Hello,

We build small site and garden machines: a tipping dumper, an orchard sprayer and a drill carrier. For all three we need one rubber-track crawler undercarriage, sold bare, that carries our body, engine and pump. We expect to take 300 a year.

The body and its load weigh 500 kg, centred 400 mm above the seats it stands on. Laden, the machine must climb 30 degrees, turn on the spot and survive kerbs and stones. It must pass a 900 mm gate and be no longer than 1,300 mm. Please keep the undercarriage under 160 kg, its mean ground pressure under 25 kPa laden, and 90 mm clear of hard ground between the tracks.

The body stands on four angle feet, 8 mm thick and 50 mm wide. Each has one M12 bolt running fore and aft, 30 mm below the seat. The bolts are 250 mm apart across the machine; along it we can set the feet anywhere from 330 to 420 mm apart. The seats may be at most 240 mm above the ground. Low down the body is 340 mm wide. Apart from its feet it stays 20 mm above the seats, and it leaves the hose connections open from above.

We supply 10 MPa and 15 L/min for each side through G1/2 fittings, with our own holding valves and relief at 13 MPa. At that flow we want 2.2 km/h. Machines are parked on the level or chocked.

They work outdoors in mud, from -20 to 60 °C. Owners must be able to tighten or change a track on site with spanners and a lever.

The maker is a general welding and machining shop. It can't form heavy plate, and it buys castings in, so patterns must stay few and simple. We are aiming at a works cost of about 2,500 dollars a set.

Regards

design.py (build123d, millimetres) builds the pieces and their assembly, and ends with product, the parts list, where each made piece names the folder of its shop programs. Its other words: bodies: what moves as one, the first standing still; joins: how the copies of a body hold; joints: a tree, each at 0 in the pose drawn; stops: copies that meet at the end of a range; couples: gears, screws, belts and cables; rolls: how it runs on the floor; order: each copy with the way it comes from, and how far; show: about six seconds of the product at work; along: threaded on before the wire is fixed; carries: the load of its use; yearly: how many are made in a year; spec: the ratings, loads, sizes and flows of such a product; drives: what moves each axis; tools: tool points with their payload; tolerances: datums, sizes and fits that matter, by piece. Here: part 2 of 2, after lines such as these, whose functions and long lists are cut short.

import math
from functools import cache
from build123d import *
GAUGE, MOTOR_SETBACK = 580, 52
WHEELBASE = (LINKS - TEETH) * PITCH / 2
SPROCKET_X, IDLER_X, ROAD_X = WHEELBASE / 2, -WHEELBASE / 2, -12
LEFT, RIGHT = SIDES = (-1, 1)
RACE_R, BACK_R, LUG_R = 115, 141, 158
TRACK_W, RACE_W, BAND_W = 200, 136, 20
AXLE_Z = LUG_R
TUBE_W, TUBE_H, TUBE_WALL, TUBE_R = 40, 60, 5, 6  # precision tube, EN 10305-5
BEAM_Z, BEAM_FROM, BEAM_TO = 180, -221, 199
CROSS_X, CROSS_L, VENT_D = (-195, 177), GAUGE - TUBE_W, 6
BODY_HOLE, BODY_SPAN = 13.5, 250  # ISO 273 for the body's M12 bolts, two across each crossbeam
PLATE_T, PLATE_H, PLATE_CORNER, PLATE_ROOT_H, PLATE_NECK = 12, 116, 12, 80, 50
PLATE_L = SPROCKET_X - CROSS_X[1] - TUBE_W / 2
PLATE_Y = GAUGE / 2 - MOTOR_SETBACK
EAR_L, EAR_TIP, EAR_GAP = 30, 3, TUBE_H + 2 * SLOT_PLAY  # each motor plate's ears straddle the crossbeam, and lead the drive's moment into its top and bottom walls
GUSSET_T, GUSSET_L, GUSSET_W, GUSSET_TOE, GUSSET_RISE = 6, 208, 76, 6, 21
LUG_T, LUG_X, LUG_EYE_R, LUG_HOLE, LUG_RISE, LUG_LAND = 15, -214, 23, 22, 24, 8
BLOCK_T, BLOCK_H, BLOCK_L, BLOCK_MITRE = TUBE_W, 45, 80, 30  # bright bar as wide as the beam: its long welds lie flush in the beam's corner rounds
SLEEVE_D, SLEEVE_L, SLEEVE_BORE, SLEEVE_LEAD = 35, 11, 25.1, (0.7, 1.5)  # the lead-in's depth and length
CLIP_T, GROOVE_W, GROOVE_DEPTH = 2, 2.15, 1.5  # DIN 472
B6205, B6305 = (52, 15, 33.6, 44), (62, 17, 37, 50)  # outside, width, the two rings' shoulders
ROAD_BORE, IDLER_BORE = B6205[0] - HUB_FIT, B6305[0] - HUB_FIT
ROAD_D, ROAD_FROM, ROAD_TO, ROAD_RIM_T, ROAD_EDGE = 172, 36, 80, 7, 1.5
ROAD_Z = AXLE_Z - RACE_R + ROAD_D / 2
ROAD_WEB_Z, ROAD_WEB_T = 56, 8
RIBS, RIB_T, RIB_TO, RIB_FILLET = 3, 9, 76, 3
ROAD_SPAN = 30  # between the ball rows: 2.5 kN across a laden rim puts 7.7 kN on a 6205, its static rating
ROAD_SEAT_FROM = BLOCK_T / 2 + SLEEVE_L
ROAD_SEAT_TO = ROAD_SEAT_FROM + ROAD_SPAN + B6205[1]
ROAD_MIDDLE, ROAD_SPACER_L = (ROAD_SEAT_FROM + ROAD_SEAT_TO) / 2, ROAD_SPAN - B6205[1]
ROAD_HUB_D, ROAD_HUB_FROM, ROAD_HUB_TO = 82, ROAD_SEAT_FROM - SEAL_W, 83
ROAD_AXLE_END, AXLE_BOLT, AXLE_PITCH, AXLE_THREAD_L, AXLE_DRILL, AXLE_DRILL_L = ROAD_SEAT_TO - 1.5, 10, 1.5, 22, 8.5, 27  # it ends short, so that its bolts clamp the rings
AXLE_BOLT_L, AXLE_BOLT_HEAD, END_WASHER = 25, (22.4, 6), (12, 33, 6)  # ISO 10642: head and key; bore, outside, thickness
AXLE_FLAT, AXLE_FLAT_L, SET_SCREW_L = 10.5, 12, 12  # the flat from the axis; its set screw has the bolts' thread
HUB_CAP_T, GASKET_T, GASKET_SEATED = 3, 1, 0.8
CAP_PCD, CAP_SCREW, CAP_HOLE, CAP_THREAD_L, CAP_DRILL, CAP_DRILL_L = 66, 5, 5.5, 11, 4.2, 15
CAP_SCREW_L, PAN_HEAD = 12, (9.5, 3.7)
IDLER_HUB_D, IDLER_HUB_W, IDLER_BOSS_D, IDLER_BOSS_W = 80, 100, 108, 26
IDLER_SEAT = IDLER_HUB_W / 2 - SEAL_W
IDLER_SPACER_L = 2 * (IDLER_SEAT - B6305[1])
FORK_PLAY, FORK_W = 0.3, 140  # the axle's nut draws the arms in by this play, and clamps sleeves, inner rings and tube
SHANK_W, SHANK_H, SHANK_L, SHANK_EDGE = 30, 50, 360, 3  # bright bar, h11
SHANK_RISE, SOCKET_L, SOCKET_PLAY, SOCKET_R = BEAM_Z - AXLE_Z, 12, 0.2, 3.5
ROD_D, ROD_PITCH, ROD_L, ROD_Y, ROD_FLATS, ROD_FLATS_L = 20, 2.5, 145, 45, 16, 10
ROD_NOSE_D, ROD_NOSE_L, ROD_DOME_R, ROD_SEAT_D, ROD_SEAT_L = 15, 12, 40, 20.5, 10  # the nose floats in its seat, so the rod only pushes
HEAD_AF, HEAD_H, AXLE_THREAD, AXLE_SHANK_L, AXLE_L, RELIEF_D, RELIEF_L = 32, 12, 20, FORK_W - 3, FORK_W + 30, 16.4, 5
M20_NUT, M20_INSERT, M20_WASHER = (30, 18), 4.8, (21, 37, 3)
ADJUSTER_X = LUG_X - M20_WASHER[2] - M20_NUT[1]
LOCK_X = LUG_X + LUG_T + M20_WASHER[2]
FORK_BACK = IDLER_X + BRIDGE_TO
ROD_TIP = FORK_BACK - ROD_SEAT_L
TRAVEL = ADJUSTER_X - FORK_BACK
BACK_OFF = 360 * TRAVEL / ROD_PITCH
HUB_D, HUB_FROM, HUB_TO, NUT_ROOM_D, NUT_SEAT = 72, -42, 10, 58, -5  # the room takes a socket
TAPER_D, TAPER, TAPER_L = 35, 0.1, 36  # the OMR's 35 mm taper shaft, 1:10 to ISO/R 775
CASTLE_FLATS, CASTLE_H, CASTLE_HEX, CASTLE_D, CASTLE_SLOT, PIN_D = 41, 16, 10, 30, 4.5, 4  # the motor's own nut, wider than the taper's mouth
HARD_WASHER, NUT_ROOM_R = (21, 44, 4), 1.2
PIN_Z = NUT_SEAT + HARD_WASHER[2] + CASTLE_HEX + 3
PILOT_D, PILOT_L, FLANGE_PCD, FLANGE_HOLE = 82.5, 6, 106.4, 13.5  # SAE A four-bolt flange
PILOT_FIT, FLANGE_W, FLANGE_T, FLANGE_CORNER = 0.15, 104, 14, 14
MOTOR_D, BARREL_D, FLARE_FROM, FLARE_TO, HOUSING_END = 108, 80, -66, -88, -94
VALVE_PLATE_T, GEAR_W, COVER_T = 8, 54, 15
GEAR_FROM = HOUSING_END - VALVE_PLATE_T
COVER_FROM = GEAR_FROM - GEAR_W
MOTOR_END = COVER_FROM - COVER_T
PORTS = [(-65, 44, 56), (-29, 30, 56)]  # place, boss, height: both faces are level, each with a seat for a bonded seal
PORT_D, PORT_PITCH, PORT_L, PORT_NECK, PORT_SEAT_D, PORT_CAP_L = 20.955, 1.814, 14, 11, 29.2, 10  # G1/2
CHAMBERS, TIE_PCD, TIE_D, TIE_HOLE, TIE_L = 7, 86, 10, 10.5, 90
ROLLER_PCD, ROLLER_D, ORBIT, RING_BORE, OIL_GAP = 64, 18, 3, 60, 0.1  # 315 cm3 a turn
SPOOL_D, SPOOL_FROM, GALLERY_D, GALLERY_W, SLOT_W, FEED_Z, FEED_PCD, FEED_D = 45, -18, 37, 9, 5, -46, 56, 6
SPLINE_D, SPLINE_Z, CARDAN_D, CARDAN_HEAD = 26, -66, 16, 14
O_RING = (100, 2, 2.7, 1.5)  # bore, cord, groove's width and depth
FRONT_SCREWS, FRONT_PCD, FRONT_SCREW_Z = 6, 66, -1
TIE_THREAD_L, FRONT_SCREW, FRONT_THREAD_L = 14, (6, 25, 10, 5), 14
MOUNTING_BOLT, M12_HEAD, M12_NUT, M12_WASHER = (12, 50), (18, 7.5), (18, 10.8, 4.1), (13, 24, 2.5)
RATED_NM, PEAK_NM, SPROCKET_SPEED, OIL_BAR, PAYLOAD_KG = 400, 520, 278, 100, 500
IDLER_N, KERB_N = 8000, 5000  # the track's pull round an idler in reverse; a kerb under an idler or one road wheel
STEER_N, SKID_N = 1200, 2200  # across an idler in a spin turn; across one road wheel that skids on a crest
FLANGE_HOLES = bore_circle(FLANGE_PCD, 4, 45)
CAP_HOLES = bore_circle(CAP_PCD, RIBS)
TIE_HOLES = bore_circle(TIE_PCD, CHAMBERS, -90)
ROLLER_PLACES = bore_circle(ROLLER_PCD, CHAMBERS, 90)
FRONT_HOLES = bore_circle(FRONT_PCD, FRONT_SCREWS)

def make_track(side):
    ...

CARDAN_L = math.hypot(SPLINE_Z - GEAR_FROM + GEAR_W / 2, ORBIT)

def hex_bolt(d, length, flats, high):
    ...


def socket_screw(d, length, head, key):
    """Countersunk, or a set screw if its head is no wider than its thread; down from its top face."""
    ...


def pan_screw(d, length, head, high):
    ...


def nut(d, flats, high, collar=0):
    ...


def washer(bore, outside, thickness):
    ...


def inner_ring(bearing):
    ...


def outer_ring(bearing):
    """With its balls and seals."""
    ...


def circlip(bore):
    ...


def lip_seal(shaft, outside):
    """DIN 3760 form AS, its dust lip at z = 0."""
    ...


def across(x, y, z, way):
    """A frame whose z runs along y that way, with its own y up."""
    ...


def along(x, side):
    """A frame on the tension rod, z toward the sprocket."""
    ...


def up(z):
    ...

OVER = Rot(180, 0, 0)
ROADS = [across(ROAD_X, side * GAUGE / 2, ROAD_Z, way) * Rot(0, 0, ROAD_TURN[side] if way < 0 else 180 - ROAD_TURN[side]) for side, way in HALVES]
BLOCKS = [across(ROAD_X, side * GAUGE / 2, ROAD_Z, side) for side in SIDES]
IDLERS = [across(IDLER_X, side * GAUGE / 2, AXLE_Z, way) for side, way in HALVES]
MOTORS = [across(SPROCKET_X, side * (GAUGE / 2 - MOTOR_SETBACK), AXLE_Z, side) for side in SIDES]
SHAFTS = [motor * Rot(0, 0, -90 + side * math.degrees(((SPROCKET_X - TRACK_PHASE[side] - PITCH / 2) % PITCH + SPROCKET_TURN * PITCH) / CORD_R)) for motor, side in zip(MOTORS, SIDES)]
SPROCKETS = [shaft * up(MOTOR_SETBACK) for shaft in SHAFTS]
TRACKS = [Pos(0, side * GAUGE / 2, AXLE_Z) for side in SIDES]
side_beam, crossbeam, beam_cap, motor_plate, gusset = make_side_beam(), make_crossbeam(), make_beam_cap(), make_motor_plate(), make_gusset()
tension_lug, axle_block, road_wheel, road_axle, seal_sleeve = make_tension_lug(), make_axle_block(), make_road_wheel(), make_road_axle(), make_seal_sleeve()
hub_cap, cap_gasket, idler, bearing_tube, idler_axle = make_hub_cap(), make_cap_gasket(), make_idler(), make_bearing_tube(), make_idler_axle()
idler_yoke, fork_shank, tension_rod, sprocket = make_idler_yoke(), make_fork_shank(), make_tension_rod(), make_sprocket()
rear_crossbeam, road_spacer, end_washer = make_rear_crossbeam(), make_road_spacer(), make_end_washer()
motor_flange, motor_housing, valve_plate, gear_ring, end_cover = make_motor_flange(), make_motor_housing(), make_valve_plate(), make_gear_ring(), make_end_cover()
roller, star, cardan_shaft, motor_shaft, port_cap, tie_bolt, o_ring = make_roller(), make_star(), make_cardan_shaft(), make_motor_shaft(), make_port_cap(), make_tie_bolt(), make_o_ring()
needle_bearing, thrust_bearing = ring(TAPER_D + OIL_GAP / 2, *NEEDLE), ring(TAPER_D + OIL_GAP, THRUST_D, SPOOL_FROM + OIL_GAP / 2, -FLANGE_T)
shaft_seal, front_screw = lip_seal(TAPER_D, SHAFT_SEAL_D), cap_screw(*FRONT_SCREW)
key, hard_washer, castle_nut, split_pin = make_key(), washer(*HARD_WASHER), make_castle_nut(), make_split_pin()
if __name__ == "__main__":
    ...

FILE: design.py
    m20_washer, m20_nut, axle_nut = washer(*M20_WASHER), nut(ROD_D, *M20_NUT), nut(AXLE_THREAD, *M20_NUT, M20_INSERT)
    motor_bolt, motor_washer, motor_nut = hex_bolt(*MOUNTING_BOLT, *M12_HEAD), washer(*M12_WASHER), nut(MOUNTING_BOLT[0], *M12_NUT)
    axle_bolt, set_screw, cap_screw_m5 = socket_screw(AXLE_BOLT, AXLE_BOLT_L, *AXLE_BOLT_HEAD), socket_screw(AXLE_BOLT, SET_SCREW_L, AXLE_BOLT, AXLE_BOLT / 2), pan_screw(CAP_SCREW, CAP_SCREW_L, *PAN_HEAD)
    road_inner, road_outer, road_clip, road_seal = inner_ring(B6205), outer_ring(B6205), circlip(B6205[0]), lip_seal(SLEEVE_D, B6205[0])
    idler_inner, idler_outer, idler_clip, idler_seal = inner_ring(B6305), outer_ring(B6305), circlip(B6305[0]), lip_seal(SLEEVE_D, B6305[0])
    road_seats = [place * up(ROAD_SEAT_FROM + k * ROAD_SPAN) for place in ROADS for k in range(2)]
    cap_face = ROAD_HUB_TO + GASKET_SEATED
    assembly = Compound(children=[
        *[Pos(BEAM_FROM, side * GAUGE / 2, BEAM_Z) * side_beam for side in SIDES],  # Side beam
        Location((CROSS_X[0], -CROSS_L / 2, BEAM_Z), (0, 0, 90)) * crossbeam,  # Crossbeam-1
        Location((CROSS_X[1], -CROSS_L / 2, BEAM_Z), (0, 0, 90)) * rear_crossbeam,  # Rear crossbeam-1
        *[Plane.YZ.location * Pos(side * GAUGE / 2, BEAM_Z, BEAM_TO) * beam_cap for side in SIDES],  # Beam cap
        *[across(SPROCKET_X, y, AXLE_Z, -1) * motor_plate for y in (-PLATE_Y, PLATE_Y + PLATE_T)],  # Motor plate
        *[Location((SPROCKET_X - PLATE_L, side * PLATE_Y, BEAM_Z + k * GUSSET_RISE + side * GUSSET_T / 2), (90 + 90 * side, 0, 0)) * gusset for side in SIDES for k in (1, -1)],  # Gusset
        *[Plane((LUG_X + (1 - side) * LUG_T / 2, side * (GAUGE / 2 + ROD_Y), AXLE_Z), (0, side, 0), (side, 0, 0)).location * tension_lug for side in SIDES],  # Tension lug
        *[place * axle_block for place in BLOCKS],  # Axle block
        *[place * road_axle for place in BLOCKS],  # Road axle
        *[place * Location((0, -AXLE_FLAT - SET_SCREW_L, 0), (90, 0, 0)) * set_screw for place in BLOCKS],  # Axle set screw, thread lock
        *[place * up((BLOCK_T + SLEEVE_L) / 2) * seal_sleeve for place in ROADS],  # Seal sleeve
        *[place * road_wheel for place in ROADS],  # Road wheel
        *[place * road_inner for place in road_seats],  # Road bearing inner
        *[place * road_outer for place in road_seats],  # Road bearing outer
        *[place * up(ROAD_MIDDLE) * road_spacer for place in ROADS],  # Road spacer
        *[place * up(ROAD_MIDDLE) * turn * up(ROAD_SPACER_L / 2 - GROOVE_W) * road_clip for place in ROADS for turn in (OVER, Rot())],  # Road circlip
        *[place * up(ROAD_HUB_FROM) * road_seal for place in ROADS],  # Road seal
        *[place * up(ROAD_SEAT_TO) * end_washer for place in ROADS],  # End washer
        *[place * up(ROAD_SEAT_TO + END_WASHER[2]) * axle_bolt for place in ROADS],  # Axle bolt, thread lock
        *[place * up(cap_face - GASKET_T) * cap_gasket for place in ROADS],  # Cap gasket
        *[place * up(cap_face) * hub_cap for place in ROADS],  # Hub cap
        *[place * Pos(x, y, cap_face + HUB_CAP_T) * cap_screw_m5 for place in ROADS for x, y in CAP_HOLES],  # Cap screw, thread lock
        *[Pos(IDLER_X, side * GAUGE / 2, AXLE_Z) * idler_yoke for side in SIDES],  # Idler yoke
        *[Pos(FORK_BACK - SOCKET_L + SHANK_L / 2, side * GAUGE / 2, BEAM_Z) * fork_shank for side in SIDES],  # Fork shank
        *[along(ROD_TIP, side) * tension_rod for side in SIDES],  # Tension rod
        *[along(ADJUSTER_X, side) * m20_nut for side in SIDES],  # Adjusting nut
        *[along(x, side) * m20_washer for side in SIDES for x in (LUG_X - M20_WASHER[2], LUG_X + LUG_T)],  # Rod washer
        *[along(LOCK_X, side) * m20_nut for side in SIDES],  # Lock nut
        *[place * idler for place in IDLERS[::2]],  # Idler
        *[place * bearing_tube for place in IDLERS[::2]],  # Bearing tube
        *[place * up(IDLER_SPACER_L / 2) * idler_inner for place in IDLERS],  # Idler bearing inner
        *[place * up(IDLER_SPACER_L / 2) * idler_outer for place in IDLERS],  # Idler bearing outer
        *[place * up(IDLER_SPACER_L / 2 - GROOVE_W) * idler_clip for place in IDLERS],  # Idler circlip
        *[place * up(IDLER_HUB_W / 2) * OVER * idler_seal for place in IDLERS],  # Idler seal
        *[place * up(IDLER_SEAT + SLEEVE_L / 2) * seal_sleeve for place in IDLERS],  # Seal sleeve
        *[place * up(FORK_W / 2) * idler_axle for place in IDLERS[::2]],  # Idler axle
        *[place * up(FORK_W / 2) * m20_washer for place in IDLERS[1::2]],  # Axle washer
        *[place * up(FORK_W / 2 + M20_WASHER[2]) * axle_nut for place in IDLERS[1::2]],  # Axle nut
        *[place * motor_housing for place in MOTORS],  # Motor housing
        *[place * motor_flange for place in MOTORS],  # Motor flange
        *[place * valve_plate for place in MOTORS],  # Motor valve plate
        *[place * gear_ring for place in MOTORS],  # Motor gear ring
        *[place * end_cover for place in MOTORS],  # Motor end cover
        *[place * Pos(x, y) * roller for place in MOTORS for x, y in ROLLER_PLACES],  # Motor roller
        *[place * Pos(0, ORBIT) * star for place in MOTORS],  # Motor star
        *[place * up(SPLINE_Z) * Rot(math.degrees(math.asin(ORBIT / CARDAN_L)), 0, 0) * cardan_shaft for place in MOTORS],  # Motor cardan shaft
        *[place * motor_shaft for place in SHAFTS],  # Motor shaft
        *[place * needle_bearing for place in MOTORS],  # Motor needle bearing
        *[place * thrust_bearing for place in MOTORS],  # Motor thrust bearing
        *[place * up(PILOT_L) * OVER * shaft_seal for place in MOTORS],  # Motor shaft seal
        *[place * up(z + way * O_RING[3] / 2) * o_ring for place in MOTORS for z, way in ((HOUSING_END, 1), (GEAR_FROM, -1), (COVER_FROM, 1))],  # Motor O-ring
        *[place * Pos(x, y, MOTOR_END) * OVER * tie_bolt for place in MOTORS for x, y in TIE_HOLES],  # Motor tie bolt
        *[place * Pos(x, y, FRONT_SCREW_Z) * front_screw for place in MOTORS for x, y in FRONT_HOLES],  # Motor flange screw
        *[place * Location((0, high, z), (-90, 0, 0)) * port_cap for place in MOTORS for z, _, high in PORTS],  # Motor port cap
        *[place * Pos(x, y, PLATE_T + M12_WASHER[2]) * motor_bolt for place in MOTORS for x, y in FLANGE_HOLES],  # Mounting bolt
        *[place * Pos(x, y, z) * motor_washer for place in MOTORS for z in (PLATE_T, -FLANGE_T - M12_WASHER[2]) for x, y in FLANGE_HOLES],  # Mounting washer
        *[place * Pos(x, y, -FLANGE_T - M12_WASHER[2]) * OVER * motor_nut for place in MOTORS for x, y in FLANGE_HOLES],  # Mounting nut
        *[place * up(HUB_FROM + TAPER_L / 2) * key for place in SPROCKETS],  # Shaft key
        *[place * sprocket for place in SPROCKETS],  # Sprocket
        *[place * up(NUT_SEAT) * hard_washer for place in SPROCKETS],  # Sprocket washer
        *[place * up(NUT_SEAT + HARD_WASHER[2]) * castle_nut for place in SPROCKETS],  # Castle nut
        *[place * up(PIN_Z) * split_pin for place in SPROCKETS],  # Split pin
        TRACKS[0] * make_track(LEFT),  # Left track-1
        TRACKS[1] * make_track(RIGHT),  # Right track-1
    ])


# ---------------------------------------------------------------- the product

BLACK, BLUE = "#0c0c0e paint", "#1fa3dc paint"
S355 = "structural steel S355"
TRACK = "rubber track 200 x 72 x 37, endless belt with forged cores and steel cords"
MOTOR = "OMR 315 type orbital (cycloidal) hydraulic motor, 315 cm3, 400 N m at 10 MPa, taper shaft 35, 1:10"


def made(name, material, finish=BLACK, **more):
    return {name: {"folder": name.lower().replace(" ", "_"), "material": material, "finish": finish, **more}}


def thread(male, d, pitch, start, end):
    return {"male": male, "d": d, "pitch": pitch, "from": list(start), "to": list(end)}


def motor_part(grams, finish="steel", material="alloy steel 42CrMo4", **more):
    return {"bought": MOTOR, "grams": grams, "finish": finish, "material": material, **more}


def lock_nut(d, pitch, high):
    return {"bought": f"nylon-insert lock nut ISO 7040 M{d}, full height, class 10", "material": "bolt steel 23MnB4", "finish": "blackened steel", "threads": [thread(False, d, pitch, (0, 0, 0), (0, 0, high))]}


def copies(name, *numbers):
    return [f"{name}-{n}" for n in numbers]


def share(name, k, each):
    """The copies of that piece in unit k, counted from 0, if each unit has so many."""
    return copies(name, *range(k * each + 1, (k + 1) * each + 1))


def point(place, x=0, y=0, z=0):
    return [round(v, 3) for v in (place * Pos(x, y, z)).position]


def put(names, way, travel, **more):
    return {"put": names, "from": way, "travel": travel, **more}


pieces = {
    **made("Side beam", S355), **made("Crossbeam", S355), **made("Rear crossbeam", S355), **made("Beam cap", S355), **made("Motor plate", S355), **made("Gusset", S355),
    **made("Tension lug", S355), **made("Axle block", S355), **made("Fork shank", S355), **made("Idler yoke", "cast steel"),
    **made("Idler", "alloy steel 42CrMo4"), **made("Road wheel", "ductile iron"), **made("Sprocket", "alloy steel 42CrMo4"),
    **made("Road axle", "steel C45", "blackened steel"), **made("Seal sleeve", "steel C45", "blackened steel"), **made("Bearing tube", S355, "blackened steel"),
    **made("Idler axle", "steel C45", "blackened steel", threads=[thread(True, AXLE_THREAD, ROD_PITCH, (0, 0, -AXLE_SHANK_L - RELIEF_L), (0, 0, -AXLE_L))]),
    **made("Tension rod", "alloy steel 42CrMo4", "blackened steel", threads=[thread(True, ROD_D, ROD_PITCH, (0, 0, ROD_NOSE_L), (0, 0, ROD_L))]),
    **made("Road spacer", S355, "blackened steel"), **made("End washer", "steel C45", "blackened steel"), **made("Hub cap", S355), **made("Cap gasket", "rubber NBR", "black rubber"),
    "Road bearing inner": {"bought": "BEARING 6205"}, "Road bearing outer": {"bought": "BEARING 6205"},  # 2RS
    "Idler bearing inner": {"bought": "ball bearing 6305-2RS, 25 x 62 x 17", "material": "bearing steel 100Cr6", "finish": "steel", "grams": 70},
    "Idler bearing outer": {"bought": "ball bearing 6305-2RS, 25 x 62 x 17", "material": "bearing steel 100Cr6", "finish": "steel", "grams": 160},
    "Road circlip": {"bought": "circlip DIN 472 52 x 2", "material": "spring steel", "finish": "blackened steel", "flexible": True},
    "Idler circlip": {"bought": "circlip DIN 472 62 x 2", "material": "spring steel", "finish": "blackened steel", "flexible": True},
    "Road seal": {"bought": "shaft seal DIN 3760 AS 35 x 52 x 7", "material": "rubber NBR", "finish": "black rubber", "grams": 12},
    "Idler seal": {"bought": "shaft seal DIN 3760 AS 35 x 62 x 7", "material": "rubber NBR", "finish": "black rubber", "grams": 20},
    "Axle bolt, thread lock": {"bought": f"ISO10642 M{AXLE_BOLT}x{AXLE_BOLT_L}"},  # class 10.9
    "Axle set screw, thread lock": {"bought": f"ISO4026 M{AXLE_BOLT}x{SET_SCREW_L}"},
    "Cap screw, thread lock": {"bought": f"ISO7045 M{CAP_SCREW}x{CAP_SCREW_L}", "finish": "blackened steel"},
    "Adjusting nut": {"bought": "ISO4032 M20"}, "Lock nut": {"bought": "ISO4032 M20", "finish": "blackened steel"},
    "Rod washer": {"bought": "ISO7089 M20", "finish": "blackened steel"}, "Axle washer": {"bought": "ISO7089 M20", "finish": "blackened steel"},
    "Axle nut": lock_nut(AXLE_THREAD, ROD_PITCH, M20_NUT[1]),
    "Sprocket washer": {"bought": "hardened washer 21 x 44 x 4, sold with the motor", "material": "steel C45", "finish": "blackened steel"},
    "Mounting bolt": {"bought": "ISO4017 M{}x{}".format(*MOUNTING_BOLT), "finish": "blackened steel"}, "Mounting washer": {"bought": "ISO7089 M12", "finish": "blackened steel"},  # class 10.9; 300 HV
    "Mounting nut": lock_nut(MOUNTING_BOLT[0], 1.75, M12_NUT[1]),  # proof load 88 kN, against 65 kN of preload at most
    "Shaft key": {"bought": "parallel key DIN 6885 B 6 x 6 x 20", "material": "steel C45", "finish": "steel"},
    "Castle nut": {"bought": "castle nut M20 x 1.5, 41 across flats, sold with the motor", "material": "steel C45", "finish": "blackened steel", "threads": [thread(False, AXLE_THREAD, 1.5, (0, 0, 0), (0, 0, CASTLE_H))]},
    "Split pin": {"bought": "split pin ISO 1234 4 x 40", "material": "mild steel S235", "finish": "blackened steel", "set": True},
    "Motor housing": motor_part(2800, BLUE, "cast iron", threads=[thread(False, TIE_D, 1.5, (x, y, HOUSING_END), (x, y, HOUSING_END + TIE_THREAD_L)) for x, y in TIE_HOLES]
                                + [thread(False, FRONT_SCREW[0], 1, (x, y, -FLANGE_T), (x, y, -FLANGE_T - FRONT_THREAD_L)) for x, y in FRONT_HOLES]
                                + [thread(False, PORT_D, PORT_PITCH, (0, high, z), (0, high - PORT_L, z)) for z, _, high in PORTS]),
    "Motor flange": motor_part(1050, BLACK, "cast iron"), "Motor valve plate": motor_part(360, BLUE), "Motor gear ring": motor_part(1950, BLUE), "Motor end cover": motor_part(900, BLUE, "cast iron"),
    "Motor roller": motor_part(105, material="bearing steel 100Cr6"), "Motor star": motor_part(500), "Motor cardan shaft": motor_part(180),
    "Motor shaft": motor_part(1150, threads=[thread(True, AXLE_THREAD, 1.5, (0, 0, MOTOR_SETBACK + HUB_FROM + TAPER_L - 1), (0, 0, MOTOR_SETBACK + PIN_Z + 4))]),
    "Motor needle bearing": motor_part(30, material="bearing steel 100Cr6"), "Motor thrust bearing": motor_part(25, material="bearing steel 100Cr6"),
    "Motor shaft seal": motor_part(8, "black rubber", "rubber NBR"), "Motor O-ring": motor_part(1, "black rubber", "rubber NBR"),
    "Motor tie bolt": motor_part(62, BLUE, threads=[thread(True, TIE_D, 1.5, (0, 0, 20 - TIE_L), (0, 0, -TIE_L))]),
    "Motor flange screw": motor_part(8, "blackened steel", threads=[thread(True, FRONT_SCREW[0], 1, (0, 0, 0), (0, 0, -FRONT_SCREW[1]))]),
    "Motor port cap": motor_part(4, "#1fa3dc plastic", "HDPE", threads=[thread(True, PORT_D, PORT_PITCH, (0, 0, 0), (0, 0, -PORT_CAP_L))]),
    "Left track": {"bought": TRACK, "material": "rubber NR", "finish": "#55545a rubber", "inside": "black rubber", "grams": 22850},
    "Right track": {"bought": TRACK, "material": "rubber NR", "finish": "#55545a rubber", "inside": "black rubber", "grams": 22850},
}

bodies, joins, joints, couples, stops, drives = {"frame": []}, [], [], [], [], []
weld_frame, fit_out, fit_tracks = [], [], []
DOWN, FORWARD, BACK = [0, 0, -1], [-1, 0, 0], [1, 0, 0]
ACROSS = [0, 1, 0]
CROSSBEAMS = ["Crossbeam-1", "Rear crossbeam-1"]

for k, (side, hand) in enumerate(zip(SIDES, ("left", "right"))):
    n, out, inward = k + 1, [0, side, 0], [0, -side, 0]
    beam_copy, plate, yoke, track = f"Side beam-{n}", f"Motor plate-{n}", f"Idler yoke-{n}", f"{hand.title()} track-1"

    # Frame: MAG welds of 4 mm, whose beads aren't drawn
    # The motor plates are keyed into the rear crossbeam and held square by one jig bar through both pilots, and are welded on alternate sides, with a 5 mm fillet all round root and ears
    joins += [[beam_copy, other, "weld"] for other in (*CROSSBEAMS, f"Beam cap-{n}", f"Tension lug-{n}", f"Axle block-{n}")]
    joins += [[plate, CROSSBEAMS[1], "weld"]] + [[gusset_copy, other, "weld"] for gusset_copy in share("Gusset", k, 2) for other in (plate, CROSSBEAMS[1])]

    # Road wheels. In all hubs the first bearing is pressed to its circlip, the second by both rings to the spacer, and the seal, packed with grease, to its bearing
    # Circlips are squeezed in with pliers, and seals are drawn at their bore's size though their rubber is larger
    fit_out += [put([f"Road axle-{n}"], out, 100), put([f"Axle set screw, thread lock-{n}"], DOWN, 20)]
    for w, (where, way, back) in enumerate((("outer", out, inward), ("inner", inward, out)), 2 * k):
        wheel, name = f"Road wheel-{w + 1}", f"{hand} {where} road wheel"
        inners, outers, clips = (share(piece, w, 2) for piece in ("Road bearing inner", "Road bearing outer", "Road circlip"))
        seal, gasket, cap = (f"{piece}-{w + 1}" for piece in ("Road seal", "Cap gasket", "Hub cap"))
        bodies[name] = [wheel, *outers, *clips, seal, gasket, cap, *share("Cap screw, thread lock", w, RIBS)]
        joins += [[ring_copy, wheel, "press"] for ring_copy in (*outers, seal)] + [[clip, wheel, "snap"] for clip in clips]
        joints.append({"name": name, "type": "hinge", "on": "frame", "moves": name, "at": point(ROADS[w], z=ROAD_MIDDLE), "axis": ACROSS})
        couples.append({"follows": name, "drive": f"{hand} drive", "between": [wheel, f"Sprocket-{n}"], "belt": track})
        fit_out += [{"group": name, "steps": [{"put": [wheel]}, put([clips[0]], back, 30), put([inners[0], outers[0]], back, 25), put([f"Road spacer-{w + 1}"], way, 40),
                                              put([clips[1]], way, 30), put([inners[1], outers[1]], way, 25), put([seal], back, 15)]},
                    put([f"Seal sleeve-{w + 1}"], way, 60), put([f"@{name}"], way, 55), put([f"End washer-{w + 1}"], way, 20), put([f"Axle bolt, thread lock-{w + 1}"], way, 40),
                    put([gasket], way, 10), put([cap], way, 10), put(share("Cap screw, thread lock", w, RIBS), way, 15)]

    # Idler, fork and tensioner. The shank has an 8 mm fillet weld all round its socket: 86 MPa with a kerb and the full track pull
    idler_copy, rod, shank_copy, adjuster, lock = (f"{piece}-{n}" for piece in ("Idler", "Tension rod", "Fork shank", "Adjusting nut", "Lock nut"))
    inners, outers, clips, seals = (share(piece, k, 2) for piece in ("Idler bearing inner", "Idler bearing outer", "Idler circlip", "Idler seal"))
    sleeves, (front_washer, back_washer) = share("Seal sleeve", k + 2, 2), share("Rod washer", k, 2)
    bodies[f"{hand} fork"] = [yoke, shank_copy, f"Idler axle-{n}", f"Axle washer-{n}", f"Axle nut-{n}", f"Bearing tube-{n}", *inners, *sleeves]
    bodies[f"{hand} idler"] = [idler_copy, *outers, *clips, *seals]
    bodies[f"{hand} rod"], bodies[f"{hand} adjuster"], bodies[f"{hand} lock"] = [rod, back_washer], [adjuster], [lock]
    joins += [[shank_copy, yoke, "weld"]] + [[ring_copy, idler_copy, "press"] for ring_copy in outers + seals] + [[clip, idler_copy, "snap"] for clip in clips]
    # At 0 the track is tight and keeps the yoke on the rod's greased nose. The rod has 13 mm more for a stretched track
    joints += [{"name": f"{hand} rod", "type": "slide", "on": "frame", "moves": f"{hand} rod", "at": point(along(LUG_X + LUG_T / 2, side)), "axis": BACK, "range": [0, TRAVEL],
                "after": {f"{hand} adjuster": -BACK_OFF}, "holds_by": [adjuster, front_washer]},
               {"name": f"{hand} adjuster", "type": "screw", "pitch": ROD_PITCH, "on": f"{hand} rod", "moves": f"{hand} adjuster", "at": point(along(ADJUSTER_X, side)), "axis": BACK, "range": [-BACK_OFF, 0]},
               {"name": f"{hand} lock", "type": "screw", "pitch": ROD_PITCH, "on": f"{hand} rod", "moves": f"{hand} lock", "at": point(along(LOCK_X, side)), "axis": BACK,
                "range": [0, 360 * (ROD_TIP + ROD_L - LOCK_X) / ROD_PITCH], "comes_out": True},
               {"name": f"{hand} tension", "type": "slide", "on": "frame", "moves": f"{hand} fork", "at": [BEAM_FROM, side * GAUGE / 2, BEAM_Z], "axis": BACK, "range": [0, TRAVEL],
                "after": {f"{hand} adjuster": -BACK_OFF, f"{hand} rod": TRAVEL}, "holds_by": [yoke, rod]},
               {"name": f"{hand} idler", "type": "hinge", "on": f"{hand} fork", "moves": f"{hand} idler", "at": point(IDLERS[2 * k]), "axis": ACROSS}]
    couples.append({"follows": f"{hand} idler", "drive": f"{hand} drive", "between": [idler_copy, f"Sprocket-{n}"], "belt": track})
    stops += [{"joint": f"{hand} adjuster", "at": -BACK_OFF, "between": [adjuster, yoke]},
              {"joint": f"{hand} rod", "at": 0, "between": [back_washer, f"Tension lug-{n}"]}, {"joint": f"{hand} rod", "at": TRAVEL, "between": [adjuster, front_washer]},
              {"joint": f"{hand} tension", "at": 0, "between": [idler_copy, track]}, {"joint": f"{hand} tension", "at": TRAVEL, "between": [yoke, rod]}]
    fit_out += [{"group": f"{hand} rod", "steps": [{"put": [rod]}, put([adjuster], FORWARD, 85), put([front_washer], BACK, 70)]},
                put([f"@{hand} rod"], FORWARD, 70), put([back_washer], BACK, 55), put([lock], BACK, 50),
                {"group": f"{hand} idler", "steps": [{"put": [idler_copy]}, put([clips[0]], out, 30), put([inners[0], outers[0]], out, 30), put([f"Bearing tube-{n}"], inward, 80),
                                                     put([clips[1]], inward, 30), put([inners[1], outers[1]], inward, 30), put([seals[0]], out, 15), put([seals[1]], inward, 15),
                                                     put([sleeves[0]], out, 20), put([sleeves[1]], inward, 20)]},
                {"group": f"{hand} fork", "steps": [{"put": [yoke]}, put([shank_copy], BACK, 20), put([f"@{hand} idler"], FORWARD, 280), put([f"Idler axle-{n}"], out, 180),
                                                    put([f"Axle washer-{n}"], inward, 35), put([f"Axle nut-{n}"], inward, 35)]},
                put([f"@{hand} fork"], FORWARD, SHANK_L)]

    # Motor and sprocket
    shaft, sprocket_copy, cardan, star_copy = (f"{piece}-{n}" for piece in ("Motor shaft", "Sprocket", "Motor cardan shaft", "Motor star"))
    each = {"Motor roller": CHAMBERS, "Motor tie bolt": CHAMBERS, "Motor O-ring": 3, "Motor flange screw": FRONT_SCREWS, "Motor port cap": len(PORTS)}
    motor = [copy for piece, entry in pieces.items() if entry.get("bought") == MOTOR for copy in share(piece, k, each.get(piece, 1))]
    bodies[f"{hand} sprocket"] = [shaft, sprocket_copy, f"Shaft key-{n}", f"Sprocket washer-{n}", f"Castle nut-{n}", f"Split pin-{n}"]
    bodies[f"{hand} cardan"], bodies[f"{hand} star"] = [cardan], [star_copy]
    joints += [{"name": f"{hand} drive", "type": "hinge", "on": "frame", "moves": f"{hand} sprocket", "at": point(MOTORS[k], z=FEED_Z), "axis": ACROSS},
               {"name": f"{hand} orbit", "type": "hinge", "on": "frame", "moves": f"{hand} cardan", "at": point(MOTORS[k], z=SPLINE_Z), "axis": ACROSS},
               {"name": f"{hand} star", "type": "hinge", "on": f"{hand} cardan", "moves": f"{hand} star", "at": point(MOTORS[k], y=ORBIT, z=GEAR_FROM - GEAR_W / 2), "axis": ACROSS}]
    couples += [{"follows": f"{hand} orbit", "drive": f"{hand} drive", "ratio": 1 - CHAMBERS, "between": [cardan, shaft], "unit": True},
                {"follows": f"{hand} star", "drive": f"{hand} orbit", "ratio": CHAMBERS / (1 - CHAMBERS), "between": [star_copy, cardan], "unit": True}]
    drives.append({"joint": f"{hand} drive", "by": [f"Motor housing-{n}", shaft], "rated": RATED_NM, "peak": PEAK_NM, "speed": SPROCKET_SPEED})
    fit_out += [{"put": motor, "path": [[0, -side * 76, 0], [150, 0, 0]]}, put(share("Mounting washer", 2 * k, 4), out, 10), put(share("Mounting bolt", k, 4), out, 55),
                *[{"put": [copy], "path": [[0, -side * 26, 0], [-side * x, 0, y]]} for row in (share("Mounting washer", 2 * k + 1, 4), share("Mounting nut", k, 4)) for copy, (x, y) in zip(row, FLANGE_HOLES)],
                put([f"Shaft key-{n}"], [round(v, 4) for v in SHAFTS[k].x_axis.direction], 6), put([sprocket_copy], out, 70),
                put([f"Sprocket washer-{n}"], out, 30), put([f"Castle nut-{n}"], out, 30), put([f"Split pin-{n}"], [round(-v, 4) for v in SHAFTS[k].x_axis.direction], 40)]
    fit_tracks.append({"put": [track], "in_place": "wound"})

weld_frame = [{"group": "left beam", "steps": [{"put": ["Side beam-1"]}, put(["Tension lug-1"], [0, -1, 0], 60), put(["Axle block-1"], DOWN, 20)]},
              {"group": "right beam", "steps": [{"put": ["Side beam-2"]}, put(["Tension lug-2"], ACROSS, 60), put(["Axle block-2"], DOWN, 20)]},
              {"put": ["@left beam"]}, put(CROSSBEAMS, ACROSS, 20), put(["@right beam"], ACROSS, 20),
              put(copies("Motor plate", 1, 2), BACK, EAR_L + 10), put(copies("Gusset", 1, 2), [1, 1, 0], 20), put(copies("Gusset", 3, 4), [1, -1, 0], 20),
              put(copies("Beam cap", 1, 2), BACK, 20)]  # the caps last, once the beams' bores are sized

SLACKEN = 30  # how far the idlers are run back to take the tracks off


def both(**moves):
    return {f"{hand} {joint}": value for hand in ("left", "right") for joint, value in moves.items()}

# Body mounting: the host brings four angle feet, 50 wide at most, that stand on the crossbeams and reach down their sides,
# and for each a bolt ISO 4014 M12 x 80 class 8.8, two washers ISO 7089 and a lock nut ISO 7040, tightened to 50 N m.
# Supply: the host's pump, 10 MPa and 15 L/min for each motor, through one spring-centred reversing valve and two 10 mm hoses to its G1/2 ports.
# The host must fit a dual counterbalance valve with cross-port relief (13 MPa) in each motor's lines, at the ports. Laden on 30 degrees it takes 4.0 MPa:
# it stops overrun downhill, and shuts when the host's stop button unloads the pump or a hose bursts. The motors leak, so the machine is parked on the level or chocked.
# The chassis leaves the works with its ports capped and a low G1/2 elbow tied to each motor for its outer port, and has no valves, hoses, cables, boards, brakes or sensors.
product = {
    "name": "Rubber-track crawler undercarriage",
    "yearly": 300,
    "pieces": pieces, "bodies": bodies, "joins": joins, "joints": joints, "couples": couples, "stops": stops, "drives": drives,
    "rolls": {"along": FORWARD, "wheels": [["left drive", "Sprocket-1"], ["right drive", "Sprocket-2"]], "driven_by": "left drive"},
    "tools": [{"on": "Crossbeam-1", "at": [CROSS_X[0], 0, BEAM_Z + TUBE_H / 2], "payload_kg": PAYLOAD_KG}],
    "carries": [{"on": CROSSBEAMS, "newtons": round(9.81 * PAYLOAD_KG)}],
    "tolerances": {"Idler": {"datums": [[IDLER_HUB_D / 2 - 3, 0, IDLER_HUB_W / 2], [IDLER_BORE / 2, 0, IDLER_SEAT - 5]], "features": [{"at": [IDLER_BORE / 2, 0, IDLER_SEAT - 5], "size": "JS7", "ra": 1.6}]},
                   "Road wheel": {"datums": [[0, ROAD_HUB_D / 2 - 3, ROAD_HUB_TO], [ROAD_BORE / 2, 0, ROAD_SEAT_TO - 5]], "features": [{"at": [ROAD_BORE / 2, 0, ROAD_SEAT_TO - 5], "size": "JS7", "ra": 1.6}]},
                   "Seal sleeve": {"features": [{"at": [SLEEVE_D / 2, 0, 0], "size": "h9", "ra": 0.4}]}},
    "order": weld_frame + fit_out + fit_tracks,
    "show": [{"move": both(drive=-360), "seconds": 2.2}, {"move": both(drive=0), "seconds": 2.2},
             {"move": both(tension=SLACKEN, rod=SLACKEN, adjuster=-360 * SLACKEN / ROD_PITCH), "seconds": 1}, {"move": both(tension=0, rod=0, adjuster=0), "seconds": 1}],
    "spec": {"grams": 151000,
             "size": [WHEELBASE + 2 * LUG_R, GAUGE + TRACK_W, 2 * LUG_R], "use": "vehicle, outdoor", "celsius": [-20, 60],
             "mates": [[f"Motor housing-{n}", "G1/2"] for n in (1, 2)] + [[copy, f"holes {BODY_SPAN}"] for copy in CROSSBEAMS],
             "loads": [{"joint": joint, "newton_metres": RATED_NM} for joint in both(drive=0)] + [{"in": f"Motor housing-{n}", "bar": OIL_BAR} for n in (1, 2)]
             + [{"on": "Idler-1", "newtons": IDLER_N, "way": BACK, "at": [IDLER_X - RACE_R, LEFT * GAUGE / 2, AXLE_Z]},
                *[{"on": "Idler-1", "newtons": newtons, "way": way, "at": [IDLER_X, LEFT * GAUGE / 2, AXLE_Z - RACE_R]} for newtons, way in ((KERB_N, [0, 0, 1]), (STEER_N, ACROSS))],
                {"on": "Road wheel-1", "newtons": KERB_N, "way": [0, 0, 1], "at": [ROAD_X, LEFT * (GAUGE / 2 + ROAD_WEB_Z), ROAD_Z - ROAD_D / 2]},
                {"on": "Road wheel-1", "newtons": SKID_N, "way": [0, LEFT, 0], "at": [ROAD_X, LEFT * (GAUGE / 2 + ROAD_FROM), ROAD_Z - ROAD_D / 2 + 3]}]},
}
